**Background**

Small fabrication shops, farm workshops and home builders need arcs in steel tube for gates, handrails, roll hoops and greenhouse frames. Powered benders cost too much for the few arcs they make, and fixed-radius formers give only one radius each. We want a hand-powered three-roll tube bender for the workbench. It should roll any large radius in the two tube sizes that these users buy most.

**Goals**

- Roll 38.1 mm (1 1/2 in) round tube and 40 x 40 mm square tube, both in mild steel with walls up to 2 mm and a yield strength of about 250 MPa.
- Reach a centreline radius of 500 mm or less in the round tube.
- Accept straight lengths of either tube without forcing.
- Need no more than 200 N from each hand, for setting the bend and for moving the tube.
- Hold the bend setting by itself while the tube is rolled.
- Change from round to square tube within 10 minutes, using ordinary hand tools.

**Constraints**

- Volume: 2,000 a year.
- Works cost: 250 euros at most, with everything needed for both tubes.
- Mass: 30 kg at most with all its rolls, so that it can be carried to the bench and put away.
- Mounting: M10 bolts through the top of a workbench, at its front edge. The feet may take up 550 x 250 mm of bench. Moving parts may swing out over the front edge.
- Duty: about 20 arcs a week in an unheated, dusty workshop. Users will grease it but will not service it otherwise.
- Maker: a sheet-metal and machining shop that also welds. It cannot cut gears, and its press brake leaves an inside radius of 7.5 mm.

# The design

**Force against span**

The tube sets the loads. A 38.1 x 2 mm round tube has a plastic modulus of (38.1³ − 34.1³)/6 = 2,609 mm³, so at 250 MPa it yields at 652 N m. Bent between two supports, it needs a middle force of 4M/span. The 40 x 40 x 2 mm square has (40³ − 36³)/4 = 4,336 mm³ and yields at 1,084 N m.

A wide span needs less force and a narrow one bends closer to the tube's ends. I give the outer rolls four places a side, at 86, 121, 156 and 191 mm from the middle, which makes spans of 172, 242, 312 and 382 mm. The round tube then needs 6.8 kN at the widest and 15.2 kN at the narrowest. I rate the machine at 15 kN. The square tube needs 11.4 and 13.9 kN in the two wide spans but 17.9 kN in the next, so it is limited to the outer two places. Rating everything for its 25 kN at the narrowest span would cost mass and money for little use.

**Pressing the middle roll down**

Either the outer rolls rise or the middle one descends. For a 500 mm radius at the widest span the relative movement is about 35 mm. Two rising rolls would need two feeds kept in step; one descending roll needs one. A hydraulic jack could push it, but it can creep down under load and needs something to lift the roll again.

I choose a 24 x 4 mm trapezoidal screw. Its lead angle is atan(4/(π × 22)) = 3.3°, well under the friction angle of a greased thread, so the setting holds, and a lock nut secures it. With a friction of 0.15, 15 kN takes about 36 N m. The T-bar's knob centres are 249 mm apart, so each hand gives about 145 N. A bought 51204 thrust bearing takes the load; its static rating of 40.5 kN is 2.7 times the need.

The screw pushes a welded carriage, a 15 mm bridge on two 10 mm cheeks. The drive shaft and a guide pin 50 mm above it both run in 20.6 mm slots in the frame, so the carriage cannot tip. A shim and circlip under the bridge lift it again. Travel is 110 mm, from the slot's lower end to the screw's collar meeting the feed nut.

**A frame on both sides**

A single plate with the rolls overhung would be easier to load. But the tube runs 56 mm from the plate's middle, so 15 kN bends it with 840 N m. Across a 140 mm width at 235 MPa that needs 12.4 mm of steel, before any slot is cut and with no margin. Two 6 mm plates, 106 mm apart, use about the same steel and carry the load mostly in their own plane. I estimate 140 MPa at worst, still to be tested. Plates of 10 mm would add more than 5 kg to a 25 kg machine and break the mass limit.

Each plate is laser-cut with its foot folded on, which saves welding. S235 should take the brake's 7.5 mm radius at this thickness, but the usual minimum is 8 mm, so the bend is to be tested; S355 asks for a larger one. A 20 mm S355 block holds the cast-iron feed nut at the top, and four turned spacers hold the plates apart.

**Turning the tube by friction**

The crank turns the middle roll directly. Take the square tube at 13.9 kN, with the curvature for 500 mm reached in five passes of 0.4 per metre. Bending drags with 1,084 × 0.4 = 434 N and the outer rolls with about 310 N. At the die's 33 mm radius, plus 7 N m in the shaft's bushes, that is about 32 N m, or 110 N at a 287 mm crank. Gearing is not needed, and it would have to be bought in against the cost limit. The tube needs a friction of only 744/13,900 = 0.05, so the outer rolls can run free.

Those rolls need good bearings inside a groove only 38 mm across at its root. A common 20 mm ball bearing is 42 or 47 mm outside and does not fit. Bought PTFE-lined bushes are 23 mm outside, run dry, and see 3,750/(20 × 10) = 19 MPa. The same bushes in the carriage see 37.5 MPa, against about 140 MPa for slow turning.

The drive shaft is 42CrMo4. Even if the die did not stiffen it, 7,500 N × 46 mm on a 20 mm section gives 439 MPa, against a yield of about 750 MPa. But the shaft turns, so this stress reverses; its fatigue life, flats included, must be worked out before release.

**Changing from round to square**

Holes for the outer axles would mean drawing each axle out through the frame. Open notches let a roll lift out complete, through a window 90 mm high. They slope outward and down, so the tube's load seats the axles. One M14 nut clamps each axle to the rear plate.

The round rolls have a 19.2 mm groove radius for the tube's 19.05 mm. Square tube runs on plain rollers between clamped guide rings, under a knurled die. The dies are held on shaft flats by two M6 screws each, and the crank by one M8. This avoids keyways, which serves the cost limit. To change a die, the user pulls the R-clip, slackens the die's screws and draws the shaft.

**Making and assembling**

At 2,000 a year, dies for casting or forging are hard to repay, so the parts come from sheet and bar. The rolls are turned from C45, their working faces induction hardened and their bores ground. The spacers and the round idlers' sleeves are free-cutting steel. The carriage's bores are finished after welding, so that they line up. Side plates and crank are powder coated; most other steel parts are blackened.

The feed nut goes into the top block from below, then the screw, thrust bearing and carriage. Spacers and this unit join the rear plate, and the front plate closes the frame. Then come the guide pin, the die through the window, the drive shaft, the outer rolls, the lock nut and T-bar, and last the crank.

**Check against the brief**

- Tubes and walls: met for round tube at the outer three places, while the innermost needs slightly more than the rated 15 kN; met for square at the widest span only, with 11.4 kN. Its next, at 13.9 kN, has under a tenth in hand and needs a bending test. The model has no stop yet that bars the overloaded places; one must be added.
- 500 mm radius: met by geometry. At the widest span the tube touches the bench top at a radius of about 234 mm, before springback. Freedom from wrinkles is to be tested.
- Straight tube enters: met, with 43 mm under the raised square die as drawn and an estimated 41 mm at the worst tolerances.
- Hand force: about 145 N a knob and about 110 N at the crank by these sums; to be tested.
- Holds its setting: met, at 3.3° against a friction angle of 5.9° even at a friction of 0.1.
- Ten-minute change: to be tested.
- Mass: met, about 25 kg with all six rolls.
- Mounting: met, feet within 480 x 196 mm and four 12 mm holes.
- Duty and corrosion: to be tested.
- Cost: not costed, so the 250 euros are not shown; parts and work must be priced at 2,000 a year. Folded plates, direct drive, bought bushes and plain bores serve it.

Some weak spots stay open. The crank turns fully only at the bench's edge and with the T-bar parked lengthwise or slid back. The die and crank rely on tight screws; I estimate that each joint holds 100 N m against 57, but they must be checked after every change, and the buyer has yet to agree to that, as the brief rules out any service but greasing. Axle nuts need a spanner, the bench bolts sit close below the ends of the outer axles, and the drive shaft rubs in its greased slots, where wear in dust is still to be measured. Four millimetres a turn is coarse, so the user feeds by quarter turns.

design.py (build123d, millimetres) builds the pieces and their assembly, and ends with product, the parts list, where each made piece names the folder of its shop programs. Its other words: bodies: what moves as one, the first standing still; joins: how the copies of a body hold; joints: a tree, each at 0 in the pose drawn; after: joints that move first; holds_by: the pair that keeps a setting, or hand, or load; stops: copies that meet at the end of a range; loops: pins that close a linkage; order: each copy with the way it comes from, and how far; show: about six seconds of the product at work; beside: lies by the product; edge: stands at a table's edge; yearly: how many are made in a year; spec: the ratings, loads, sizes and flows of such a product; lead: screwed in along its way.

FILE: design.py
import math

from build123d import *


# Frame
PLATE_T, PLATE_L, PLATE_H = 6, 480, 276
PLATE_TOP, SHOULDER_Z, SHOULDER_R, CORNER_R = 140, 96, 15, 4
GAP = 106  # between the plates
FACE = GAP / 2 + PLATE_T
FOOT_W, FOOT_R = 45, 15
BEND_R = 7.5  # as the brake's die leaves it
BENCH_HOLE, BENCH_X, BENCH_Y = 12, 190, 29  # for M10 bench bolts
SLOT_W, SLOT_LOW, SLOT_HIGH = 20.6, 48, 238  # greased; guides the drive shaft and the pin, with room for the coat
WINDOW_IN, WINDOW_OUT, WINDOW_TOP_X = 50, 201, 130
SILL_Z, WINDOW_KNEE_Z, WINDOW_TOP_Z, WINDOW_R = 73, 87, 163, 3
NOTCH_W, NOTCH_Z, NOTCH_LEAN = 15, 60, 35  # they lean so that the load seats the axles
NOTCH_X = [86 + 35 * k for k in range(4)]
FRAME_M, FRAME_HOLE, FRAME_SCREW_L = 10, 11, 25
FRAME_TAP, FRAME_DRILL = 21, 25  # depths
PITCH = {6: 1, 8: 1.25, 10: 1.5, 14: 2}
CORE = {6: 5, 8: 6.8, 10: 8.5}  # tap drills
BLOCK_SCREW, MID_SCREW = (40, 265), (65, 187)
LOW_SCREW = (224, 23)  # its washer clears the bend
BLOCK_W, BLOCK_T = 110, 20
SPACER_D = 20
EDGE, CHAMFER = 0.5, 1  # broken edges
PLAY = 0.05  # running fits
JOURNAL_PLAY = 0.03  # f7, ground, in the bushes
PRESS = 0.05  # the feed nut's ground seat in its bored hole
SIDE_PLAY = 1  # outside each plate: room for the coat and the tolerances of plate and washer

# Feed: trapezoidal thread 24 x 4, flanks and root as ISO 2901
SCREW_D, LEAD, SCREW_ROOT, FLANK, GROOVE_FLOOR = 24, 4, 19.5, 15, 1.4
NUT_BORE, NUT_ROOT, THREAD_CHAMFER = 20, 24.5, 2.5
SHANK_L = 165  # from the bearing to the head
COLLAR_D, COLLAR_L, RELIEF_D, RELIEF_L = 31, 6, 19, 6  # the collar backs the bearing past its ball circle
HEX_AF, HEX_H, HEX_TURN = 36, 19, 10  # the lock nut, parked under the head; run down onto the feed nut, it locks the setting
HEAD_D, HEAD_L, CROSS_HOLE, CROSS_DROP = 19, 18, 12.2, 10  # the head passes through both nuts
NUT_D, NUT_BOSS = 32, 2
NUT_FLANGE_D, NUT_FLANGE_T = 39, 5
THRUST_BORE, THRUST_OD, THRUST_H, THRUST_HB = 20, 40, 14, 22
THRUST_R, THRUST_BALL, THRUST_N = 0.6, 7.938, 10
THRUST_SEAT = 8  # its bored recess in the bridge, which centres it and holds the grease
TIP_D = THRUST_BORE
TIP_HOLE, TIP_PLAY, TIP_EDGE = 20.5, 0.3, 1.5  # the shim is picked to leave this play
BAR_D, BAR_L = 12, 215
KNOB_D, KNOB_H = 40, 37
BAR_M, KNOB_DEPTH = 8, 12  # thread in the knob's brass insert
BAR_THREAD, BAR_RELIEF_D, BAR_RELIEF_L = KNOB_DEPTH - 1, 6.2, 2

# Carriage
CARRIAGE_W = 90
CHEEK_T, CHEEK_GAP, CHEEK_DROP, CHEEK_R = 10, 82, 24, 20
BRIDGE_Z, BRIDGE_T = 65, 15  # above the drive shaft
BRIDGE_LAP = 4  # on each cheek, which leaves a ledge: a fillet inside and one outside keep the cheek upright
PIN_RISE, PIN_L, PIN_HOLE = 50, 132, 20.25
BUSH_D, BUSH_L, BUSH_FLANGE_D, BUSH_FLANGE_T = 23, 10, 30, 1.5  # PTFE-lined, in the cheeks and in the idlers
CLIP_20 = (19, 1.2, 2.6, 4, 2)  # DIN 471: groove, thickness, width, lug, plier hole
GROOVE_W = 1.3
SHIM_D, SHIM_T = 28, 1  # DIN 988
WASHER_10, WASHER_14, WASHER_20 = (10.5, 20, 2), (15, 28, 2.5), (21, 37, 3)  # ISO 7089
WASHER_Y = FACE + SIDE_PLAY
CLIP_Y = WASHER_Y + WASHER_20[2]

# Drive
SHAFT_D, SHAFT_Z, SHAFT_FRONT, SHAFT_REAR = 20, 57, 129, 73
JOURNAL_D = SHAFT_D - JOURNAL_PLAY
# The die's screws (10 N m) and the crank's (20 N m) clamp without play on three flats in one line: each joint holds 100 N m or more.
FLAT_R, FLAT_L = 8, 12  # the tips' marks stay below the round, so that the shaft draws out freely
SPIGOT_D, SPIGOT_L, R_CLIP_D, R_CLIP_L, R_CLIP_HOLE = 16, 9, 3.2, 60, 3.7  # rear end, for a DIN 11024 clip
LEAD_IN = 2.5  # a cone behind the spigot lifts the die into line
R_CLIP_Y = SHAFT_REAR - SPIGOT_L + R_CLIP_HOLE / 2
CRANK_HUB_D, CRANK_HUB_L, CRANK_HUB_Y, CRANK_M, CRANK_SCREW_L = 38, 38, 90, 8, 20
CRANK_SCREW_Y = CRANK_HUB_Y + CRANK_HUB_L / 2
CRANK_R, ARM_W, ARM_T, ARM_Y = 287, 26, 8, 118
GRIP_D, GRIP_NECK, GRIP_L, GRIP_TAPER, GRIP_R = 24, 18, 78, 32, 2
GRIP_BORE, GRIP_SINK_D, GRIP_SINK, GRIP_FLOAT = 12.25, 14.5, 4.5, 0.25
SPINDLE_D, SPINDLE_R, SPINDLE_AF, SPINDLE_HEX = 12, 0.4, 16, 4  # the hexagon is drawn tight on the arm and takes the hand's bending
SPINDLE_M, SPINDLE_RELIEF_D, SPINDLE_RELIEF_L = 10, 8, 1.5  # its stud, thread-locked
GRIP_M, GRIP_SCREW_L, GRIP_TAP, GRIP_DRILL = 8, 12, 15, 18  # this screw, thread-locked, only keeps the grip on
GRIP_Y = ARM_Y + ARM_T + SPINDLE_HEX + GRIP_FLOAT
SPINDLE_L = SPINDLE_HEX + GRIP_L - GRIP_SINK + 2 * GRIP_FLOAT  # from the arm

# Dies: the working faces of all six rolls are induction hardened, and their bores then ground
DIE_D, DIE_W, DIE_HUB_D, DIE_L, DIE_HUB_R = 66, 56, 43, 80, 1
GROOVE_R, GROOVE_ROOT = 19.2, 38  # for 38.1 mm (1 1/2 in) tube
LOCK_M, LOCK_Z, DIE_SCREW_L, IDLER_SCREW_L = 6, (DIE_L + DIE_W) / 4, 16, 8
SPOT_D, SPOT_R = 10.5, 21  # an idler screw seats on its head, so that it can't squeeze the bush onto the axle
POCKET_D, POCKET_R = 6.2, 12.5  # for its tip, which only places the idler on the sleeve
ROLLER_D, ROLLER_L, ROLLER_PLAY = 45, 84, 0.15
SNAP_WIRE, SNAP_GAP, SNAP_GROOVE_R, SNAP_Y = 2.5, 5, 1.5, 38  # DIN 7993 A45: a bright ring at each end keeps the slack guide rings on the roller
RING_D, RING_W, RING_GAP, RING_SLIT = 73, 14, 41, 1  # set for 40 mm square tube
CLAMP_R, CLAMP_SEAT, CLAMP_SINK, CLAMP_HOLE, CLAMP_TAP, CLAMP_DRILL = 29, 7, 11, 6.6, 11, 14
RING_Y = (RING_GAP + RING_W) / 2
SLEEVE_D, SLEEVE_L, SLEEVE_FLOAT = 30, 87, 0.25
AXLE_HEAD_L, AXLE_HEAD_AF, AXLE_NECK_L = 8, 17, 9
AXLE_M, AXLE_STUD, AXLE_THREAD, AXLE_CHAMFER, AXLE_COLLAR_D = 14, 24.5, 19, 1.5, 28  # rear end; the nut draws the collar against the plate
FLANGE_Y = SLEEVE_L / 2 + BUSH_FLANGE_T + SLEEVE_FLOAT  # the bushes' flanges run between that collar and a shim with a circlip
AXLE_NUT = (AXLE_M, 21, 12.8)  # ISO 4032
AXLE_Z = NOTCH_Z - (NOTCH_W - AXLE_M) / 2
IDLER_TURN = (20, 180, -15, 25)

SPARE_AT, SPARE_TURN = (0, -195), 170
KEYS = {5: (70, 28, 130, -195), 6: (78, 31, 100, -203), 8: (88, 36, 71, -212)}  # across flats: long arm, short arm, x, y

THRUST_Z = SHAFT_Z + BRIDGE_Z + BRIDGE_T - THRUST_SEAT
SCREW_Z = THRUST_Z + THRUST_H
SCREW_TOP = SHANK_L + HEAD_L
TIP_GROOVE = THRUST_H + BRIDGE_T - THRUST_SEAT + SHIM_T + TIP_PLAY
TIP_L = TIP_GROOVE + GROOVE_W + TIP_EDGE
BLOCK_Z = BLOCK_SCREW[1] - BLOCK_T / 2
NUT_L = NUT_FLANGE_T + BLOCK_T + NUT_BOSS
NUT_Z = BLOCK_Z - NUT_FLANGE_T
HEX_Z = SCREW_Z + SHANK_L - HEX_H
NUT_PHASE = (SCREW_Z - NUT_Z + LEAD / 2) % LEAD  # a nut's groove faces the screw's ridge
HEX_PHASE = (SCREW_Z - HEX_Z + LEAD / 2 + LEAD * HEX_TURN / 360) % LEAD
DOWN, UP = SLOT_LOW - (SLOT_W - SHAFT_D) / 2 - SHAFT_Z, NUT_Z - SCREW_Z - COLLAR_L  # the carriage's travel

LOW = (Align.CENTER, Align.CENTER, Align.MIN)
HIGH = (Align.CENTER, Align.CENTER, Align.MAX)


def both(x, z):
    return [(-x, z), (x, z)]


def rims(part, *diameters):
    """The circular edges of these diameters."""
    return part.edges().filter_by(GeomType.CIRCLE).filter_by(lambda e: any(abs(2 * e.radius - d) < 0.01 for d in diameters))


def ends(shapes):
    """The lowest and the highest of these edges or faces."""
    levels = shapes.group_by(Axis.Z)
    return levels[0] + levels[-1]


def radial(z, reach=0):
    """A place at height z and this reach from the axis, with its own z toward +x."""
    return Location((reach, 0, z), (0, 90, 0))


def clip_grooves(*places):
    """The section of DIN 471 grooves in a 20 mm shaft; each runs outward from its place."""
    with BuildSketch(Plane.XZ, mode=Mode.PRIVATE) as grooves:
        with Locations([(CLIP_20[0] / 2, z + math.copysign(GROOVE_W / 2, z)) for z in places]):
            Rectangle(SHAFT_D, GROOVE_W, align=(Align.MIN, Align.CENTER))
    return grooves.sketch


def thread_groove(floor_d, mouth_d, z):
    """One turn of the feed thread's groove, which passes +x at height z."""
    floor, mouth = floor_d / 2, mouth_d / 2
    flare = GROOVE_FLOOR / 2 + abs(mouth - floor) * math.tan(math.radians(FLANK))
    with BuildPart(mode=Mode.PRIVATE) as turn:
        with BuildLine() as path:
            Helix(LEAD, LEAD, floor, center=(0, 0, z))
        with BuildSketch(Plane.XZ):
            with BuildLine():
                Polyline((floor, z - GROOVE_FLOOR / 2), (mouth, z - flare), (mouth, z + flare), (floor, z + GROOVE_FLOOR / 2), close=True)
            make_face()
        sweep(path=path.line, is_frenet=True)
    return turn.part


def plate_outline():
    """The upright of a side plate, from the bend up."""
    half, root = PLATE_L / 2, PLATE_T + BEND_R
    with BuildSketch(mode=Mode.PRIVATE) as window:
        Polygon((WINDOW_IN, SILL_Z), (WINDOW_OUT, SILL_Z), (WINDOW_OUT, WINDOW_KNEE_Z), (WINDOW_TOP_X, WINDOW_TOP_Z), (WINDOW_IN, WINDOW_TOP_Z), align=None)
        with Locations([Location((x, NOTCH_Z), NOTCH_LEAN) for x in NOTCH_X]):
            Circle(NOTCH_W / 2)
            Rectangle(NOTCH_W, 1.5 * NOTCH_W, align=(Align.CENTER, Align.MIN))
        fillet(window.vertices().filter_by(lambda v: v.Y > SILL_Z - 1), WINDOW_R)
    with BuildSketch(mode=Mode.PRIVATE) as outline:
        Polygon((-half, root), (half, root), (half, SHOULDER_Z), (PLATE_TOP / 2, PLATE_H), (-PLATE_TOP / 2, PLATE_H), (-half, SHOULDER_Z), align=None)
        fillet(outline.vertices().group_by(Axis.Y)[1], SHOULDER_R)
        fillet(outline.vertices().group_by(Axis.Y)[-1], CORNER_R)
        add([window.sketch, window.sketch.mirror(Plane.YZ)], mode=Mode.SUBTRACT)
        with Locations((0, (SLOT_LOW + SLOT_HIGH) / 2)):
            SlotCenterToCenter(SLOT_HIGH - SLOT_LOW, SLOT_W, rotation=90, mode=Mode.SUBTRACT)
        with Locations(both(*BLOCK_SCREW) + both(*MID_SCREW)):
            Circle(FRAME_HOLE / 2, mode=Mode.SUBTRACT)
    return outline.sketch


def make_side_plate():
    root = PLATE_T + BEND_R
    with BuildPart() as plate:
        with BuildSketch(Plane.XZ):
            add(plate_outline())
        extrude(amount=PLATE_T)
        with BuildSketch(Plane.YZ):  # the bend
            with Locations((-root, root)):
                Circle(root)
                Circle(BEND_R, mode=Mode.SUBTRACT)
                Rectangle(root, root, align=(Align.MIN, Align.MAX), mode=Mode.INTERSECT)
        extrude(amount=PLATE_L / 2, both=True)
        with BuildSketch() as foot:
            with Locations((0, -root)):
                Rectangle(PLATE_L, FOOT_W - root, align=(Align.CENTER, Align.MAX))
            fillet(foot.vertices().group_by(Axis.Y)[0], FOOT_R)
            with Locations(both(BENCH_X, -BENCH_Y)):
                Circle(BENCH_HOLE / 2, mode=Mode.SUBTRACT)
        extrude(amount=PLATE_T)
        with Locations(Plane.XZ.offset(PLATE_T)), Locations(both(*LOW_SCREW)):
            Hole(FRAME_HOLE / 2, PLATE_T)
    return plate.part


def make_top_block():
    with BuildPart() as block:
        Box(BLOCK_W, GAP, BLOCK_T)
        Hole(NUT_D / 2)
        chamfer(rims(block, NUT_D).sort_by(Axis.Z)[0], CHAMFER)
        with Locations(Plane.XZ.offset(GAP / 2), Plane.XZ.reverse().offset(GAP / 2)), Locations(both(BLOCK_SCREW[0], 0)):
            CounterBoreHole(CORE[FRAME_M] / 2, FRAME_M / 2, FRAME_TAP, FRAME_DRILL)
    return block.part


def make_spacer():
    with BuildPart() as spacer:
        Cylinder(SPACER_D / 2, GAP)
        chamfer(rims(spacer, SPACER_D), EDGE)
        with Locations(spacer.faces().filter_by(Plane.XY)):
            CounterBoreHole(CORE[FRAME_M] / 2, FRAME_M / 2, FRAME_TAP, FRAME_DRILL)
    return spacer.part


def make_feed_nut():
    groove = thread_groove(NUT_ROOT, NUT_BORE - 1, NUT_PHASE)
    with BuildPart() as nut:
        Cylinder(NUT_FLANGE_D / 2, NUT_FLANGE_T, align=LOW)
        Cylinder((NUT_D + PRESS) / 2, NUT_L, align=LOW)
        chamfer(nut.edges().group_by(Axis.Z)[-1], EDGE)
        Hole(NUT_BORE / 2)
        chamfer(rims(nut, NUT_BORE), THREAD_CHAMFER)
        for k in range(-2, NUT_L // LEAD + 1):
            add(Pos(0, 0, k * LEAD) * groove, mode=Mode.SUBTRACT)
    return nut.part


def make_lock_nut():
    groove = thread_groove(NUT_ROOT, NUT_BORE - 1, HEX_PHASE)
    with BuildPart() as nut:
        add(make_nut(NUT_BORE, HEX_AF, HEX_H, bevels=1))
        chamfer(rims(nut, NUT_BORE), THREAD_CHAMFER)
        for k in range(-2, HEX_H // LEAD + 1):
            add(Pos(0, 0, k * LEAD) * groove, mode=Mode.SUBTRACT)
    return nut.part


def make_feed_screw():
    groove, start = thread_groove(SCREW_ROOT, SCREW_D + 1, 0), COLLAR_L + RELIEF_L
    with BuildPart() as screw:
        with Locations((0, 0, start)):
            Cylinder(SCREW_D / 2, SHANK_L - start, align=LOW)
        chamfer(screw.edges().group_by(Axis.Z)[-1], THREAD_CHAMFER)
        for k in range(start // LEAD - 1, SHANK_L // LEAD + 2):
            add(Pos(0, 0, k * LEAD) * groove, mode=Mode.SUBTRACT)
        with Locations((0, 0, SHANK_L)):
            Cylinder(HEAD_D / 2, HEAD_L, align=LOW)
        chamfer(screw.edges().group_by(Axis.Z)[-1], CHAMFER)
        with BuildSketch(Plane.XZ) as tip:  # relief, collar for the bearing and tip
            Rectangle(RELIEF_D / 2, start, align=(Align.MIN, Align.MIN))
            Rectangle(COLLAR_D / 2, COLLAR_L, align=(Align.MIN, Align.MIN))
            Rectangle((TIP_D - PLAY / 2) / 2, TIP_L, align=(Align.MIN, Align.MAX))
            chamfer(tip.vertices().group_by(Axis.Y)[0].sort_by(Axis.X)[-1], EDGE)
        revolve()
        revolve(clip_grooves(-TIP_GROOVE), mode=Mode.SUBTRACT)
        with Locations(radial(SCREW_TOP - CROSS_DROP)):
            Hole(CROSS_HOLE / 2)
    return screw.part


def make_t_bar():
    with BuildPart() as bar:
        Cylinder(BAR_D / 2, BAR_L)
        Cylinder(BAR_M / 2, BAR_L + 2 * BAR_THREAD)
        chamfer(ends(rims(bar, BAR_M)), CHAMFER)
        with BuildSketch(Plane.XZ):  # thread reliefs
            with Locations([(BAR_RELIEF_D / 2, side * (BAR_L + BAR_RELIEF_L) / 2) for side in (-1, 1)]):
                Rectangle(BAR_M, BAR_RELIEF_L, align=(Align.MIN, Align.CENTER))
        revolve(mode=Mode.SUBTRACT)
    return bar.part


def make_bridge():
    with BuildPart() as bridge:
        Box(CARRIAGE_W, CHEEK_GAP + 2 * BRIDGE_LAP, BRIDGE_T, align=LOW)
        with Locations((0, 0, BRIDGE_T)):
            CounterBoreHole(TIP_HOLE / 2, THRUST_OD / 2, THRUST_SEAT)
        chamfer(rims(bridge, THRUST_OD).sort_by(Axis.Z)[-1], CHAMFER)
    return bridge.part


def make_cheek():
    with BuildPart() as cheek:
        with BuildSketch() as outline:
            with Locations((0, BRIDGE_Z)):
                Rectangle(CARRIAGE_W, BRIDGE_Z + CHEEK_DROP, align=(Align.CENTER, Align.MAX))
            fillet(outline.vertices().group_by(Axis.Y)[0], CHEEK_R)
        extrude(amount=CHEEK_T)
        with Locations((0, 0, CHEEK_T)):
            CounterSinkHole(BUSH_D / 2, BUSH_D / 2 + BUSH_FLANGE_T, counter_sink_angle=90)
        with Locations((0, PIN_RISE)):
            Hole(PIN_HOLE / 2)
    return cheek.part


def make_guide_pin():
    with BuildPart() as pin:
        Cylinder(SHAFT_D / 2, PIN_L)
        chamfer(rims(pin, SHAFT_D), EDGE)
        revolve(clip_grooves(-CLIP_Y, CLIP_Y), mode=Mode.SUBTRACT)
    return pin.part


def make_drive_shaft():
    with BuildPart() as shaft:
        with Locations((0, 0, SPIGOT_L - SHAFT_REAR)):
            Cylinder(SPIGOT_D / 2, SPIGOT_L, align=HIGH)
            Cone(SPIGOT_D / 2, JOURNAL_D / 2, LEAD_IN, align=LOW)
        with Locations((0, 0, SHAFT_FRONT)):
            Cylinder(JOURNAL_D / 2, SHAFT_FRONT + SHAFT_REAR - SPIGOT_L - LEAD_IN, align=HIGH)
        chamfer(ends(shaft.edges()), EDGE)
        revolve(clip_grooves(CLIP_Y), mode=Mode.SUBTRACT)
        with Locations([radial(z, FLAT_R) for z in (-LOCK_Z, LOCK_Z, CRANK_SCREW_Y)]):
            Box(FLAT_L, SHAFT_D, SHAFT_D, align=LOW, mode=Mode.SUBTRACT)
        with Locations(radial(-R_CLIP_Y)):
            Hole(R_CLIP_HOLE / 2)
    return shaft.part


def die(bore, grooved):
    with BuildPart() as roll:
        Cylinder(DIE_D / 2, DIE_W)
        Cylinder(DIE_HUB_D / 2, DIE_L)
        Hole(bore / 2)
        chamfer(rims(roll, DIE_D, bore) + ends(rims(roll, DIE_HUB_D)), CHAMFER)
        fillet(rims(roll, DIE_HUB_D).sort_by(Axis.Z)[1:3], DIE_HUB_R)
        if grooved:
            Torus(GROOVE_ROOT / 2 + GROOVE_R, GROOVE_R, mode=Mode.SUBTRACT)
        with Locations(radial(-LOCK_Z), radial(LOCK_Z)):
            Cylinder(LOCK_M / 2, DIE_D, align=LOW, mode=Mode.SUBTRACT)
    return roll.part


def make_round_die():
    # Its groove is that of the round idlers
    return die(SHAFT_D, True)


def make_square_die():
    # The rim has a fine straight knurl, which grips the tube.
    return die(SHAFT_D, False)


def make_round_idler():
    with BuildPart() as idler:
        add(die(SLEEVE_D, True))
        with Locations(radial(-LOCK_Z, SPOT_R), radial(LOCK_Z, SPOT_R)):
            Cylinder(SPOT_D / 2, DIE_D, align=LOW, mode=Mode.SUBTRACT)
    return idler.part


def runner():
    """The tube that turns on an axle, on a bush in each end."""
    with BuildPart(mode=Mode.PRIVATE) as sleeve:
        Cylinder((SLEEVE_D - PLAY) / 2, SLEEVE_L)
        Hole(BUSH_D / 2)
        chamfer(rims(sleeve, SLEEVE_D - PLAY), EDGE)
        chamfer(rims(sleeve, BUSH_D), BUSH_FLANGE_T)
    return sleeve.part


def make_square_idler():
    with BuildPart() as idler:
        Cylinder((ROLLER_D - ROLLER_PLAY) / 2, ROLLER_L)
        chamfer(rims(idler, ROLLER_D - ROLLER_PLAY), CHAMFER)
        Hole(BUSH_D / 2 + BUSH_FLANGE_T)
        add(runner())
        with Locations((0, 0, -SNAP_Y), (0, 0, SNAP_Y)):
            Torus((ROLLER_D - SNAP_WIRE) / 2 + SNAP_GROOVE_R, SNAP_GROOVE_R, mode=Mode.SUBTRACT)
    return idler.part


def make_guide_ring():
    with BuildPart() as ring:
        Cylinder(RING_D / 2, RING_W)
        Hole(ROLLER_D / 2)
        chamfer(rims(ring, RING_D), CHAMFER)
        chamfer(rims(ring, ROLLER_D), EDGE)
        Box(RING_SLIT, RING_D, RING_D, align=(Align.CENTER, Align.MIN, Align.CENTER), mode=Mode.SUBTRACT)
        with Locations(Location((0, CLAMP_R, 0), (0, 90, 0))):  # the clamp screw crosses the slit
            CounterBoreHole(CORE[LOCK_M] / 2, LOCK_M / 2, CLAMP_TAP, CLAMP_DRILL)
            Cylinder(CLAMP_HOLE / 2, RING_D, align=LOW, mode=Mode.SUBTRACT)
        with BuildSketch(Plane.YZ.offset(CLAMP_SEAT)):
            SlotCenterPoint((RING_D / 2, 0), (CLAMP_R, 0), CLAMP_SINK)
        extrude(amount=RING_D, mode=Mode.SUBTRACT)
    return ring.part


def make_idler_sleeve():
    with BuildPart() as sleeve:
        add(runner())
        with Locations(radial(-LOCK_Z, POCKET_R), radial(LOCK_Z, POCKET_R)):
            Cylinder(POCKET_D / 2, SLEEVE_D, align=LOW, mode=Mode.SUBTRACT)
    return sleeve.part


def make_idler_axle():
    with BuildPart() as axle:
        with Locations((0, 0, -FLANGE_Y)):
            Cylinder(AXLE_COLLAR_D / 2, GAP / 2 - FLANGE_Y, align=HIGH)
            Cylinder(JOURNAL_D / 2, FLANGE_Y + WASHER_Y - AXLE_NECK_L, align=LOW)
        with Locations((0, 0, WASHER_Y)):
            Cylinder(JOURNAL_D / 2, AXLE_HEAD_L, align=LOW)
        chamfer(rims(axle, AXLE_COLLAR_D) + rims(axle, JOURNAL_D).sort_by(Axis.Z)[1:], EDGE)
        with Locations((0, 0, WASHER_Y)):
            Cylinder(AXLE_M / 2, WASHER_Y + GAP / 2 + AXLE_STUD, align=HIGH)
        chamfer(axle.edges().group_by(Axis.Z)[0], AXLE_CHAMFER)
        revolve(clip_grooves(FLANGE_Y + SHIM_T), mode=Mode.SUBTRACT)
        with Locations((0, 0, WASHER_Y)), GridLocations(AXLE_HEAD_AF + SHAFT_D, 0, 2, 1):  # spanner flats
            Box(SHAFT_D, SHAFT_D, AXLE_HEAD_L, align=LOW, mode=Mode.SUBTRACT)
    return axle.part

def make_crank_hub():
    with BuildPart() as hub:
        Cylinder(CRANK_HUB_D / 2, CRANK_HUB_L)
        Hole(SHAFT_D / 2)
        chamfer(rims(hub, CRANK_HUB_D), CHAMFER)
        chamfer(rims(hub, SHAFT_D), EDGE)
        with Locations(radial(0)):
            Cylinder(CRANK_M / 2, CRANK_HUB_D, align=LOW, mode=Mode.SUBTRACT)
    return hub.part


def make_crank_arm():
    with BuildPart() as arm:
        with BuildSketch():
            Rectangle(ARM_W, CRANK_R, align=(Align.CENTER, Align.MIN))
            Circle(CRANK_HUB_D / 2, mode=Mode.SUBTRACT)
            with Locations((0, CRANK_R)):
                Circle(ARM_W / 2)
                Circle(SPINDLE_M / 2, mode=Mode.SUBTRACT)
        extrude(amount=ARM_T)
    return arm.part


def make_grip_spindle():
    with BuildPart() as spindle:
        with BuildSketch():
            RegularPolygon(SPINDLE_AF / 2, 6, major_radius=False)
        extrude(amount=SPINDLE_HEX)
        Cylinder(SPINDLE_D / 2, SPINDLE_L, align=LOW)
        fillet(rims(spindle, SPINDLE_D).sort_by(Axis.Z)[0], SPINDLE_R)
        Cylinder(SPINDLE_RELIEF_D / 2, SPINDLE_RELIEF_L, align=HIGH)
        with Locations((0, 0, -ARM_T)):
            Cylinder(SPINDLE_M / 2, ARM_T - SPINDLE_RELIEF_L, align=LOW)
        chamfer(spindle.edges().group_by(Axis.Z)[0], CHAMFER)
        with Locations((0, 0, SPINDLE_L)):
            CounterBoreHole(CORE[GRIP_M] / 2, GRIP_M / 2, GRIP_TAP, GRIP_DRILL)
    return spindle.part


def make_grip():
    with BuildPart() as grip:
        with BuildSketch(Plane.XZ) as section:
            Polygon((0, 0), (GRIP_NECK / 2, 0), (GRIP_D / 2, GRIP_TAPER), (GRIP_D / 2, GRIP_L), (0, GRIP_L), align=None)
            fillet(section.vertices().group_by(Axis.Y)[-1].sort_by(Axis.X)[-1], GRIP_R)
        revolve()
        with Locations((0, 0, GRIP_L)):
            CounterBoreHole(GRIP_BORE / 2, GRIP_SINK_D / 2, GRIP_SINK)
        chamfer(rims(grip, GRIP_BORE).sort_by(Axis.Z)[0], EDGE)
    return grip.part


# Bought parts


def make_cap_screw(m, length):
    head, key = {6: (10, 5), 8: (13, 6), 10: (16, 8)}[m]
    with BuildPart() as screw:
        Cylinder(head / 2, m, align=LOW)
        chamfer(screw.edges().group_by(Axis.Z)[-1], 0.09 * m)
        Cylinder(m / 2, length, align=HIGH)
        chamfer(screw.edges().group_by(Axis.Z)[0], 0.6)
        with BuildSketch(Plane.XY.offset(m)):
            RegularPolygon(key / 2, 6, major_radius=False)
        extrude(amount=-0.55 * m, mode=Mode.SUBTRACT)
    return screw.part


def make_button_screw(m, length):
    head, height, key = 1.75 * m, 0.55 * m, 5
    with BuildPart() as screw:
        with BuildSketch(Plane.XZ):
            with BuildLine():
                Polyline((0.35 * m, height), (0, height), (0, -length), (m / 2, -length), (m / 2, 0), (head / 2, 0), (head / 2, 0.15 * height))
                RadiusArc((head / 2, 0.15 * height), (0.35 * m, height), -m)
            make_face()
        revolve()
        chamfer(screw.edges().group_by(Axis.Z)[0], 0.6)
        with BuildSketch(Plane.XY.offset(height)):
            RegularPolygon(key / 2, 6, major_radius=False)
        extrude(amount=-0.6 * height, mode=Mode.SUBTRACT)
    return screw.part


def make_nut(m, flats, height, bevels=2):
    with BuildPart() as nut:
        Cylinder(0.6 * flats, height, align=LOW)
        chamfer(nut.edges().filter_by(GeomType.CIRCLE).sort_by(Axis.Z)[-bevels:], 0.1 * flats)
        with BuildSketch():
            RegularPolygon(flats / 2, 6, major_radius=False)
        extrude(amount=height, mode=Mode.INTERSECT)
        Hole(m / 2)
    return nut.part


def make_washer(bore, outside, thick):
    with BuildPart() as washer:
        Cylinder(outside / 2, thick, align=LOW)
        Hole(bore / 2)
    return washer.part


def make_circlip(groove, thick, width, lug, hole):
    r = groove / 2
    with BuildPart() as clip:
        with BuildSketch():
            with Locations((0, 0.2 * width)):
                Circle(r + 0.8 * width)
            Rectangle(3 * lug, r + lug, align=(Align.CENTER, Align.MAX))
            Circle(r + lug, mode=Mode.INTERSECT)
            Circle(r, mode=Mode.SUBTRACT)
            Rectangle(0.9 * lug, groove, align=(Align.CENTER, Align.MAX), mode=Mode.SUBTRACT)
            with Locations(both(lug, -math.sqrt((r + lug / 2) ** 2 - lug**2))):
                Circle(hole / 2, mode=Mode.SUBTRACT)
        extrude(amount=thick)
    return clip.part


def make_snap_ring():
    gap = math.degrees(2 * math.asin(SNAP_GAP / ROLLER_D))
    with BuildPart() as ring:
        Torus(ROLLER_D / 2, SNAP_WIRE / 2, major_angle=360 - gap, rotation=(0, 0, gap / 2))
    return ring.part


def make_r_clip():
    grip, loop, bend, y = (SPIGOT_D + R_CLIP_D) / 2 + PLAY, 2.4 * R_CLIP_D, 2 * R_CLIP_D, 3.2 * R_CLIP_D
    x = math.sqrt((grip + bend) ** 2 - y**2)
    back = -x - math.sqrt((bend + loop) ** 2 - (y - loop) ** 2)
    f, g = loop / (loop + bend), grip / (grip + bend)
    tip = R_CLIP_L + back - loop - R_CLIP_D / 2
    with BuildPart() as clip:
        with BuildLine() as wire:
            Line((tip, 0), (back, 0))
            a = TangentArc((back, 0), (back + f * (-x - back), loop + f * (y - loop)), tangent=(-1, 0))
            b = TangentArc(a @ 1, (-g * x, g * y), tangent=a % 1)
            c = TangentArc(b @ 1, (g * x, g * y), tangent=b % 1)
            TangentArc(c @ 1, (x + 0.77 * bend, y - 0.64 * bend), tangent=c % 1)
        with BuildSketch(Plane((tip, 0, 0), z_dir=(-1, 0, 0))):
            Circle(R_CLIP_D / 2)
        sweep(path=wire.line)
        chamfer(clip.faces().filter_by(Plane.YZ).sort_by(Axis.X)[-1].edges(), 0.2 * R_CLIP_D)
    return clip.part


def make_bush():
    with BuildPart() as bush:
        Cylinder(BUSH_D / 2, BUSH_L, align=HIGH)
        Cylinder(BUSH_FLANGE_D / 2, BUSH_FLANGE_T, align=LOW)
        Hole(SHAFT_D / 2)
    return bush.part


def thrust_helper(bore, outside):
    with BuildPart() as washer:
        Cylinder(outside / 2, (THRUST_H - 0.55 * THRUST_BALL) / 2, align=(Align.CENTER, Align.CENTER, Align.MIN))
        Cylinder(bore / 2, THRUST_H, mode=Mode.SUBTRACT)
        fillet(washer.edges().filter_by(GeomType.CIRCLE).group_by(Axis.Z)[0], THRUST_R)
        with Locations((0, 0, THRUST_H / 2 + 0.02 * THRUST_BALL - 0.02)):
            Torus((THRUST_BORE + THRUST_OD) / 4, 0.52 * THRUST_BALL, mode=Mode.SUBTRACT)  # the groove that the balls run in
    return washer.part


def make_thrust_housing_washer():
    return thrust_helper(THRUST_HB, THRUST_OD)


def make_thrust_balls():
    with BuildPart() as balls:
        Cylinder((THRUST_BORE + THRUST_OD) / 4 + 0.58 * THRUST_BALL, 0.35 * THRUST_BALL)  # the cage
        Cylinder((THRUST_BORE + THRUST_OD) / 4 - 0.58 * THRUST_BALL, THRUST_H, mode=Mode.SUBTRACT)
        with PolarLocations((THRUST_BORE + THRUST_OD) / 4, THRUST_N):
            Sphere(THRUST_BALL / 2)
    return Pos(0, 0, THRUST_H / 2) * balls.part


def make_thrust_shaft_washer():
    return Location((0, 0, THRUST_H), (180, 0, 0)) * thrust_helper(THRUST_BORE, THRUST_OD - 0.2)


def make_knob():
    with BuildPart() as knob:
        with Locations((0, 0, KNOB_H - KNOB_D / 2)):
            Sphere(KNOB_D / 2)
        split(bisect_by=Plane.XY)
        Cylinder(BAR_M / 2, KNOB_DEPTH, align=LOW, mode=Mode.SUBTRACT)
    return knob.part


def make_hex_key(flats):
    long, short = (arm - flats / 2 for arm in KEYS[flats][:2])
    with BuildPart() as key:
        with BuildLine() as path:
            FilletPolyline((0, long), (0, 0), (short, 0), radius=1.5 * flats)
        with BuildSketch(Plane.XZ.offset(-long)):
            RegularPolygon(flats / 2, 6, major_radius=False)
        sweep(path=path.line)
    return key.part


def front(x, y, z, turn=0):
    """A place at y in front of the middle, with its own z toward the viewer."""
    return Pos(x, -y, z) * Rot(90, 0, 0) * Rot(0, 0, turn)


def rear(x, y, z, turn=0):
    """A place at y behind the middle, with its own z away from the viewer."""
    return Rot(0, 0, 180) * front(-x, y, z, turn)


SIDES = (front, rear)
SPACERS = both(*MID_SCREW) + both(*LOW_SCREW)
FRAME_SCREWS = both(*BLOCK_SCREW) + SPACERS
IDLER_X = (-NOTCH_X[3], NOTCH_X[3], -NOTCH_X[0], NOTCH_X[0])
PIN_Z, BAR_Z = SHAFT_Z + PIN_RISE, SCREW_Z + SCREW_TOP - CROSS_DROP

if __name__ == "__main__":
    plate, spacer, cheek, axle, sleeve = make_side_plate(), make_spacer(), make_cheek(), make_idler_axle(), make_idler_sleeve()
    round_idler, square_idler, ring = make_round_idler(), make_square_idler(), make_guide_ring()
    frame_screw, die_screw, idler_screw = make_cap_screw(FRAME_M, FRAME_SCREW_L), make_cap_screw(LOCK_M, DIE_SCREW_L), make_cap_screw(LOCK_M, IDLER_SCREW_L)
    frame_washer, axle_washer, shaft_washer = make_washer(*WASHER_10), make_washer(*WASHER_14), make_washer(*WASHER_20)
    bush, circlip, knob, axle_nut = make_bush(), make_circlip(*CLIP_20), make_knob(), make_nut(*AXLE_NUT)
    shim, snap_ring = make_washer(SHAFT_D + PLAY, SHIM_D, SHIM_T), make_snap_ring()

    shaft_at, bar_at = front(0, 0, SHAFT_Z), Pos(0, 0, BAR_Z) * Rot(0, 90, 0)
    spare_at = Pos(*SPARE_AT, DIE_L / 2) * Rot(0, 0, SPARE_TURN)
    idler_at = [front(x, 0, AXLE_Z, turn) for x, turn in zip(IDLER_X, IDLER_TURN)]
    round_at, square_at = idler_at[:2], idler_at[2:]
    ring_at = [at * Pos(0, 0, y) for at in square_at for y in (RING_Y, -RING_Y)]
    grip_z = SHAFT_Z + CRANK_R

    assembly = Compound(children=[
        *[Rot(0, 0, turn) * Pos(0, -GAP / 2, 0) * plate for turn in (0, 180)],  # Side plate
        Pos(0, 0, BLOCK_SCREW[1]) * make_top_block(),  # Top block-1
        Pos(0, 0, NUT_Z) * make_feed_nut(),  # Feed nut-1
        *[front(x, 0, z) * spacer for x, z in SPACERS],  # Spacer
        *[side(x, FACE, z) * frame_washer for side in SIDES for x, z in FRAME_SCREWS],  # Frame washer
        *[side(x, FACE + WASHER_10[2], z) * frame_screw for side in SIDES for x, z in FRAME_SCREWS],  # Frame screw
        Pos(0, 0, SCREW_Z) * make_feed_screw(),  # Feed screw-1
        Pos(0, 0, HEX_Z) * Rot(0, 0, HEX_TURN) * make_lock_nut(),  # Lock nut-1
        bar_at * make_t_bar(),  # T-bar-1
        *[bar_at * Rot(turn, 0, 0) * Pos(0, 0, BAR_L / 2) * knob for turn in (0, 180)],  # Knob
        Pos(0, 0, THRUST_Z) * make_thrust_housing_washer(),  # Thrust housing washer-1
        Pos(0, 0, THRUST_Z) * make_thrust_balls(),  # Thrust balls-1
        Pos(0, 0, THRUST_Z) * make_thrust_shaft_washer(),  # Thrust shaft washer-1
        Pos(0, 0, SCREW_Z - TIP_GROOVE) * shim,  # Tip shim-1
        Pos(0, 0, SCREW_Z - TIP_GROOVE - CLIP_20[1]) * circlip,  # Tip circlip-1
        Pos(0, 0, SHAFT_Z + BRIDGE_Z) * make_bridge(),  # Bridge-1
        *[side(0, CHEEK_GAP / 2, SHAFT_Z) * cheek for side in SIDES],  # Cheek
        *[side(0, CHEEK_GAP / 2 + CHEEK_T, SHAFT_Z) * bush for side in SIDES],  # Bush
        front(0, 0, PIN_Z) * make_guide_pin(),  # Guide pin-1
        *[side(0, WASHER_Y, z) * shaft_washer for z in (PIN_Z, SHAFT_Z) for side in SIDES],  # Shaft washer
        *[side(0, CLIP_Y, PIN_Z, 125) * circlip for side in SIDES],  # Circlip
        front(0, CLIP_Y, SHAFT_Z, 90) * circlip,  # Circlip-3
        shaft_at * make_drive_shaft(),  # Drive shaft-1
        rear(0, R_CLIP_Y, SHAFT_Z) * make_r_clip(),  # R-clip-1
        shaft_at * make_round_die(),  # Round die-1
        spare_at * make_square_die(),  # Square die-1
        *[at * radial(z, tip + DIE_SCREW_L) * die_screw for at, tip in ((shaft_at, FLAT_R), (spare_at, SHAFT_D / 2)) for z in (-LOCK_Z, LOCK_Z)],  # Die screw
        front(0, CRANK_SCREW_Y, SHAFT_Z) * make_crank_hub(),  # Crank hub-1
        front(0, ARM_Y, SHAFT_Z) * make_crank_arm(),  # Crank arm-1
        shaft_at * radial(CRANK_SCREW_Y, FLAT_R + CRANK_SCREW_L) * make_cap_screw(CRANK_M, CRANK_SCREW_L),  # Crank screw-1
        front(0, ARM_Y + ARM_T, grip_z) * make_grip_spindle(),  # Grip spindle-1
        front(0, GRIP_Y, grip_z) * make_grip(),  # Grip-1
        front(0, ARM_Y + ARM_T + SPINDLE_L, grip_z) * make_button_screw(GRIP_M, GRIP_SCREW_L),  # Grip screw-1
        *[front(x, 0, AXLE_Z, turn) * axle for x, turn in zip(IDLER_X, (40, -10, 50, -15))],  # Idler axle
        *[side(x, SLEEVE_L / 2, AXLE_Z) * bush for x in IDLER_X for side in SIDES],  # Bush
        *[front(x, FLANGE_Y, AXLE_Z) * shim for x in IDLER_X],  # Idler shim
        *[front(x, FLANGE_Y + SHIM_T, AXLE_Z) * circlip for x in IDLER_X],  # Circlip
        *[rear(x, FACE, AXLE_Z) * axle_washer for x in IDLER_X],  # Axle washer
        *[rear(x, FACE + WASHER_14[2], AXLE_Z) * axle_nut for x in IDLER_X],  # Axle nut
        *[at * sleeve for at in round_at],  # Idler sleeve
        *[at * round_idler for at in round_at],  # Round idler
        *[at * radial(z, SPOT_R) * idler_screw for at in round_at for z in (-LOCK_Z, LOCK_Z)],  # Idler screw
        *[at * square_idler for at in square_at],  # Square idler
        *[at * ring for at in ring_at],  # Guide ring
        *[at * Pos(0, CLAMP_R, 0) * radial(0, CLAMP_SEAT) * die_screw for at in ring_at],  # Clamp screw
        *[at * Pos(0, 0, y) * Rot(0, 0, -90) * snap_ring for at in square_at for y in (SNAP_Y, -SNAP_Y)],  # Snap ring
        Pos(*KEYS[5][2:], 5 / 2) * make_hex_key(5),  # Small key-1
        Pos(*KEYS[6][2:], 6 / 2) * make_hex_key(6),  # Middle key-1
        Pos(*KEYS[8][2:], 8 / 2) * make_hex_key(8),  # Large key-1
    ])


def made(name, material, finish="blackened steel", **more):
    return {name: {"folder": name.lower().replace(" ", "_").replace("-", "_"), "material": material, "finish": finish, **more}}


def bought(name, sold_as, finish="blackened steel", **more):
    return {name: {"bought": sold_as, "finish": finish, **more}}


def thread(male, m, start, end):
    return [{"male": male, "d": m, "pitch": PITCH[m], "from": start, "to": end}]


def copies(name, *numbers):
    return [f"{name}-{n}" for n in numbers]


def put(names, way=None, travel=40):
    return {"put": names, "from": way, "travel": travel} if way else {"put": names}


def heading(turn, about="y"):
    """The way that a radial screw comes from, in a roll that is turned so far."""
    c, s = math.cos(math.radians(turn)), math.sin(math.radians(turn))
    return [c, 0, s] if about == "y" else [c, s, 0]


def idler_steps(n):
    """An idler gets its bushes, and goes onto its axle over the head."""
    names, way = IDLERS[n - 1], heading(IDLER_TURN[n - 1])
    steps = [put(names[:1])]
    if n <= 2:
        steps += [put(names[1:2], BACK, 100), put(names[2:], way)]
    for k in (k for k in RINGS if RINGS[k][0] == n):
        steps += [put([f"Guide ring-{k}"], RINGS[k][1]), put([f"Clamp screw-{k}"], way), put([f"Snap ring-{k}"], RINGS[k][1])]
    steps += [put([f"Bush-{2 * n + 1}"], FRONT), put([f"Bush-{2 * n + 2}"], BACK), put([f"Idler axle-{n}"], BACK, 120)]
    return {"group": f"idler {n}", "steps": [*steps, put([f"Idler shim-{n}"], FRONT), put([f"Circlip-{n + 3}"], FRONT)]}


def idler_path(x):
    """Up the notch, over the teeth and out through the window."""
    side, rise = math.copysign(1, x), SILL_Z - AXLE_Z + NOTCH_W / 2 + 1
    run = rise * math.tan(math.radians(NOTCH_LEAN))
    return [[-side * run, 0, rise], [side * (DOOR_X + run) - x, 0, DOOR_Z - AXLE_Z - rise], [0, -150, 0]]


ABOVE, BELOW, FRONT, BACK, RIGHT, LEFT = [0, 0, 1], [0, 0, -1], [0, -1, 0], [0, 1, 0], [1, 0, 0], [-1, 0, 0]
DOOR_X, DOOR_Z = 92, 118  # where a die passes through the window
BAR_SLIDE = 87.5  # slid back, the bar clears the crank at any setting of the feed
DEGREES = 360 / LEAD  # of the feed thread, for a millimetre
LOCK_DOWN, LOCK_UP = (NUT_Z + NUT_L - HEX_Z - UP) * DEGREES, (BAR_Z - BAR_D / 2 - HEX_Z - HEX_H) * DEGREES
RING_OUT = SNAP_Y - SNAP_WIRE / 2 - RING_Y - RING_W / 2
IDLERS = [*[[f"Idler sleeve-{n}", f"Round idler-{n}", *copies("Idler screw", 2 * n - 1, 2 * n)] for n in (1, 2)], *[[f"Square idler-{n}", *copies("Snap ring", 2 * n - 1, 2 * n)] for n in (1, 2)]]
RINGS = {1: (3, FRONT), 2: (3, BACK), 3: (4, FRONT), 4: (4, BACK)}  # each ring's idler and side
S235, S355, C45, ALLOY, FREE_CUT = "mild steel S235", "structural steel S355", "steel C45", "alloy steel 42CrMo4", "free-cutting steel 11SMnPb30"
IRON, BLUE, ZINC = "cast iron", "#2b9be0 paint", "zinc steel"
THRUST, CIRCLIP, SHIM = "thrust ball bearing 51204, 20 x 40 x 14", "shaft circlip DIN 471 20 x 1.2, groove 19 x 1.3", "shim ring 20 x 28 x 1, steel, DIN 988"

product = {
    "name": "Three-roll tube bender",
    "yearly": 2000,
    "pieces": {
        **made("Side plate", S235, BLUE), **made("Top block", S355), **made("Spacer", FREE_CUT), **made("Feed nut", IRON),
        **made("Feed screw", ALLOY), **made("Lock nut", S355), **made("T-bar", ALLOY, "chrome"), **made("Bridge", S355), **made("Cheek", S355),
        **made("Guide pin", C45), **made("Drive shaft", ALLOY), **made("Round die", C45), **made("Square die", C45),
        **made("Crank hub", S355, BLUE), **made("Crank arm", S355, BLUE, threads=thread(False, SPINDLE_M, [0, CRANK_R, ARM_T], [0, CRANK_R, 0])),
        **made("Grip spindle", C45, ZINC, threads=thread(True, SPINDLE_M, [0, 0, -ARM_T], [0, 0, -SPINDLE_RELIEF_L])), **made("Grip", "acetal (POM)", "black plastic"),
        **made("Idler axle", C45), **made("Idler sleeve", FREE_CUT), **made("Round idler", C45), **made("Square idler", C45), **made("Guide ring", C45),
        **bought("Frame screw", "ISO4762 M10x25"), **bought("Frame washer", "ISO7089 M10", ZINC),
        **bought("Die screw", "ISO4762 M6x16"), **bought("Crank screw", "ISO4762 M8x20"),  # class 12.9
        **bought("Clamp screw", "ISO4762 M6x16"), **bought("Idler screw", "ISO4762 M6x8"), **bought("Grip screw", "ISO7380 M8x12", ZINC),
        **bought("Axle nut", "ISO4032 M14"), **bought("Axle washer", "ISO7089 M14", ZINC), **bought("Shaft washer", "ISO7089 M20", ZINC),
        **bought("Knob", "ball knob with brass insert 40 mm, M8, black", "polished black plastic", material="phenolic plastic with a brass insert", grams=51,
                 threads=thread(False, BAR_M, [0, 0, 0], [0, 0, KNOB_DEPTH])),  # thread-locked; ball and insert are drawn as one
        **bought("Thrust housing washer", THRUST, "ground steel", material="bearing steel 100Cr6", grams=30.7),
        **bought("Thrust balls", THRUST, "bright steel", material="bearing steel 100Cr6 balls in a pressed steel cage", grams=20.8),
        **bought("Thrust shaft washer", THRUST, "ground steel", material="bearing steel 100Cr6", grams=31.5),
        **bought("Tip shim", SHIM, "steel", material="steel strip, cold rolled"), **bought("Idler shim", SHIM, "steel", material="steel strip, cold rolled"),
        **bought("Tip circlip", CIRCLIP, material="spring steel", flexible=True), **bought("Circlip", CIRCLIP, material="spring steel", flexible=True),
        **bought("Snap ring", "round wire snap ring DIN 7993 A45, on a shaft 45, wire 2.5", "steel, oiled", material="spring steel", flexible=True),
        **bought("R-clip", "R-clip 3.2 mm, for 12 to 16 mm pin, DIN11024, zinc-plated", ZINC, material="spring steel", flexible=True),
        **bought("Bush", "flanged composite bush 20 x 23 x 11.5, flange 30", "tin-plated steel", material="mild steel strip with sintered bronze and PTFE lining"),
        **bought("Small key", "short hex key 5 mm, 70 x 28", "chrome", material="steel"),
        **bought("Middle key", "short hex key 6 mm, 78 x 31", "chrome", material="steel"),
        **bought("Large key", "short hex key 8 mm, 88 x 36", "chrome", material="steel"),
    },

    "bodies": {
        "frame": ["Side plate-1"],
        "carriage": ["Bridge-1", "Guide pin-1", "Thrust housing washer-1", *copies("Cheek", 1, 2), *copies("Bush", 1, 2), *copies("Shaft washer", 1, 2), *copies("Circlip", 1, 2)],
        "screw": ["Feed screw-1", "Thrust shaft washer-1", "Tip shim-1", "Tip circlip-1"],
        "lock nut": ["Lock nut-1"],
        "balls": ["Thrust balls-1"],
        "t-bar": ["T-bar-1", *copies("Knob", 1, 2)],
        "crank": ["Drive shaft-1", "Round die-1", "R-clip-1", "Circlip-3", "Crank hub-1", "Crank arm-1", "Crank screw-1", "Grip spindle-1", "Grip screw-1", *copies("Die screw", 1, 2), *copies("Shaft washer", 3, 4)],
        "grip": ["Grip-1"],
        **{f"idler {n}": [*names, *copies("Bush", 2 * n + 1, 2 * n + 2)] for n, names in enumerate(IDLERS, 1)},
        **{f"ring {k}": [f"Guide ring-{k}", f"Clamp screw-{k}"] for k in RINGS},
    },
    "joins": [
        ["Feed nut-1", "Top block-1", "press"], *[[f"Bush-{n}", f"Cheek-{n}", "press"] for n in (1, 2)],
        *[[bush, names[0], "press"] for n, names in enumerate(IDLERS, 1) for bush in copies("Bush", 2 * n + 1, 2 * n + 2)],
        ["Crank arm-1", "Crank hub-1", "weld"], *[[f"Cheek-{n}", "Bridge-1", "weld"] for n in (1, 2)],  # MIG fillets, whose beads aren't drawn
    ],
    "joints": [
        {"name": "crank", "type": "hinge", "on": "carriage", "moves": "crank", "at": [0, 0, SHAFT_Z], "axis": [0, 1, 0], "holds_by": "hand"},
        {"name": "grip", "type": "hinge", "on": "crank", "moves": "grip", "at": [0, -ARM_Y, SHAFT_Z + CRANK_R], "axis": [0, 1, 0]},
        {"name": "lift", "type": "slide", "on": "frame", "moves": "carriage", "at": [0, 0, SHAFT_Z], "axis": [0, 0, 1], "range": [DOWN, UP], "after": {"crank": 90}},
        # The crank is swung clear of the T-bar first. The thread locks itself, at a lead angle of 3.3 degrees.
        {"name": "feed", "type": "screw", "on": "frame", "moves": "screw", "at": [0, 0, SCREW_Z], "axis": [0, 0, 1], "pitch": LEAD, "range": [DOWN * DEGREES, UP * DEGREES], "after": {"crank": 90}},
        # The lock nut turns at any setting; it has its whole run when the screw is raised
        {"name": "lock", "type": "screw", "on": "screw", "moves": "lock nut", "at": [0, 0, HEX_Z], "axis": [0, 0, 1], "pitch": LEAD, "range": [LOCK_DOWN, LOCK_UP], "after": {"crank": 90, "feed": UP * DEGREES}},
        {"name": "balls", "type": "hinge", "on": "carriage", "moves": "balls", "at": [0, 0, SCREW_Z], "axis": [0, 0, 1]},  # the cage follows the screw at half its speed
        {"name": "t-bar", "type": "slide", "on": "screw", "moves": "t-bar", "at": [0, 0, BAR_Z], "axis": [1, 0, 0], "range": [-BAR_SLIDE, BAR_SLIDE]},
        # With its nut slack an axle is moved to any notch of its side, and the pair that isn't in use is lifted out; here they keep their places
        *[{"name": f"idler {n}", "type": "hinge", "on": "frame", "moves": f"idler {n}", "at": [x, 0, AXLE_Z], "axis": [0, 1, 0]} for n, x in enumerate(IDLER_X, 1)],
        *[{"name": f"ring {k}", "type": "slide", "on": f"idler {n}", "moves": f"ring {k}", "at": [IDLER_X[n - 1], side[1] * RING_Y, AXLE_Z], "axis": side,
           "range": [-RING_GAP, RING_OUT], "holds_by": [f"Guide ring-{k}", f"Square idler-{n - 2}"]} for k, (n, side) in RINGS.items()],
    ],
    "loops": [{"between": ["carriage", "screw"], "at": [0, 0, SCREW_Z], "axis": [0, 0, 1]}],  # the screw's tip in the bridge
    "stops": [
        {"joint": "feed", "at": DOWN * DEGREES, "between": ["Drive shaft-1", "Side plate-1"]}, {"joint": "feed", "at": UP * DEGREES, "between": ["Feed screw-1", "Feed nut-1"]},
        {"joint": "lock", "at": LOCK_DOWN, "between": ["Lock nut-1", "Feed nut-1"]}, {"joint": "lock", "at": LOCK_UP, "between": ["Lock nut-1", "T-bar-1"]},
        {"joint": "t-bar", "at": -BAR_SLIDE, "between": ["Knob-1", "Lock nut-1"]}, {"joint": "t-bar", "at": BAR_SLIDE, "between": ["Knob-2", "Lock nut-1"]},
        *[{"joint": f"ring {k}", "at": -RING_GAP, "between": copies("Guide ring", k, k - side[1])} for k, (n, side) in RINGS.items()],
        *[{"joint": f"ring {k}", "at": RING_OUT, "between": [f"Guide ring-{k}", f"Snap ring-{k}"]} for k in RINGS],
    ],
    "order": [
        {"group": "carriage", "steps": [put(["Bridge-1"]), put(copies("Cheek", 1, 2), BELOW), put(["Bush-1"], FRONT), put(["Bush-2"], BACK)]},
        {"group": "crank", "steps": [
            put(["Crank hub-1"]), put(["Crank arm-1"], ABOVE), put(["Grip spindle-1"], FRONT), put(["Grip-1"], FRONT, 90), put(["Grip screw-1"], FRONT)]},
        {"group": "feed", "steps": [
            put(["Top block-1"]), put(["Feed nut-1"], BELOW), {**put(["Feed screw-1"], BELOW, 80), "lead": LEAD, "at": [0, 0, 0]},
            put(["Thrust shaft washer-1", "Thrust balls-1", "Thrust housing washer-1"], BELOW), put(["@carriage"], BELOW), put(["Tip shim-1"], BELOW, 110), put(["Tip circlip-1"], BELOW, 110)]},
        *[idler_steps(n) for n in (1, 2, 3, 4)],
        put(["Side plate-2"]), put(copies("Spacer", 1, 2, 3, 4), FRONT), put(["@feed"], FRONT),
        put(copies("Frame washer", *range(7, 13)), BACK), put(copies("Frame screw", *range(7, 13)), BACK),
        put(["Side plate-1"], FRONT), put(copies("Frame washer", *range(1, 7)), FRONT), put(copies("Frame screw", *range(1, 7)), FRONT),
        put(["Guide pin-1"], FRONT, 140), put(["Shaft washer-1"], FRONT), put(["Circlip-1"], FRONT), put(["Shaft washer-2"], BACK), put(["Circlip-2"], BACK),
        {"put": ["Round die-1"], "path": [[DOOR_X, 0, 0], [0, 0, DOOR_Z - SHAFT_Z], [0, -140, 0]]},
        put(["Drive shaft-1"], FRONT, 150), put(copies("Die screw", 1, 2), RIGHT, 20),
        put(["Shaft washer-3"], FRONT, 80), put(["Circlip-3"], FRONT, 80), put(["Shaft washer-4"], BACK), put(["R-clip-1"], RIGHT),
        *[{"put": [f"@idler {n}"], "path": idler_path(x)} for n, x in enumerate(IDLER_X, 1)],
        put(copies("Axle washer", 1, 2, 3, 4), BACK), put(copies("Axle nut", 1, 2, 3, 4), BACK),
        {**put(["Lock nut-1"], ABOVE), "lead": LEAD, "at": [0, 0, 0]},
        put(["T-bar-1"], RIGHT, 150), put(["Knob-1"], RIGHT), put(["Knob-2"], LEFT),
        put(["@crank"], FRONT, 42), put(["Crank screw-1"], RIGHT),
        put(["Square die-1"], ABOVE), put(copies("Die screw", 3, 4), heading(SPARE_TURN, "z")), put(["Small key-1", "Middle key-1", "Large key-1"], ABOVE),
    ],
    "show": [
        {"move": {"crank": 90}, "seconds": 0.5},
        {"move": {"feed": 5400}, "seconds": 1.8},
        {"move": {"crank": 810, "idler 1": -720, "idler 2": -720}, "seconds": 1.8, "steady": True},
        {"move": {"feed": 5220}, "seconds": 0.5},
        {"move": {"crank": 90, "idler 1": 0, "idler 2": 0}, "seconds": 1.8, "steady": True},
    ],
    "edge": [0, -1, GAP / 2 + FOOT_W + 2],  # in use it is bolted down at a bench's edge, past which the crank swings, and the loose things lie behind that edge
    "spec": {
        "size": [PLATE_L, None, SHAFT_Z + CRANK_R + ARM_W / 2], "grams": 25000,
        "work": [{"drive": "feed", "by": "arm", "out": "lift", "travel": 105, "newtons": 15000}],
        "loads": [
            {"on": "Round die-1", "newtons": 15000, "way": ABOVE, "at": [0, 0, SHAFT_Z - GROOVE_ROOT / 2]},
            *[{"on": roll, "newtons": 7500, "way": BELOW} for roll in ("Round idler-1", "Square idler-1")],
            {"joint": "crank", "newton_metres": 60}, {"joint": "feed", "newton_metres": 50},  # 200 N on the grip, and on each knob
        ],
    },
    "beside": ["Square die-1", *copies("Die screw", 3, 4), "Small key-1", "Middle key-1", "Large key-1"],
}
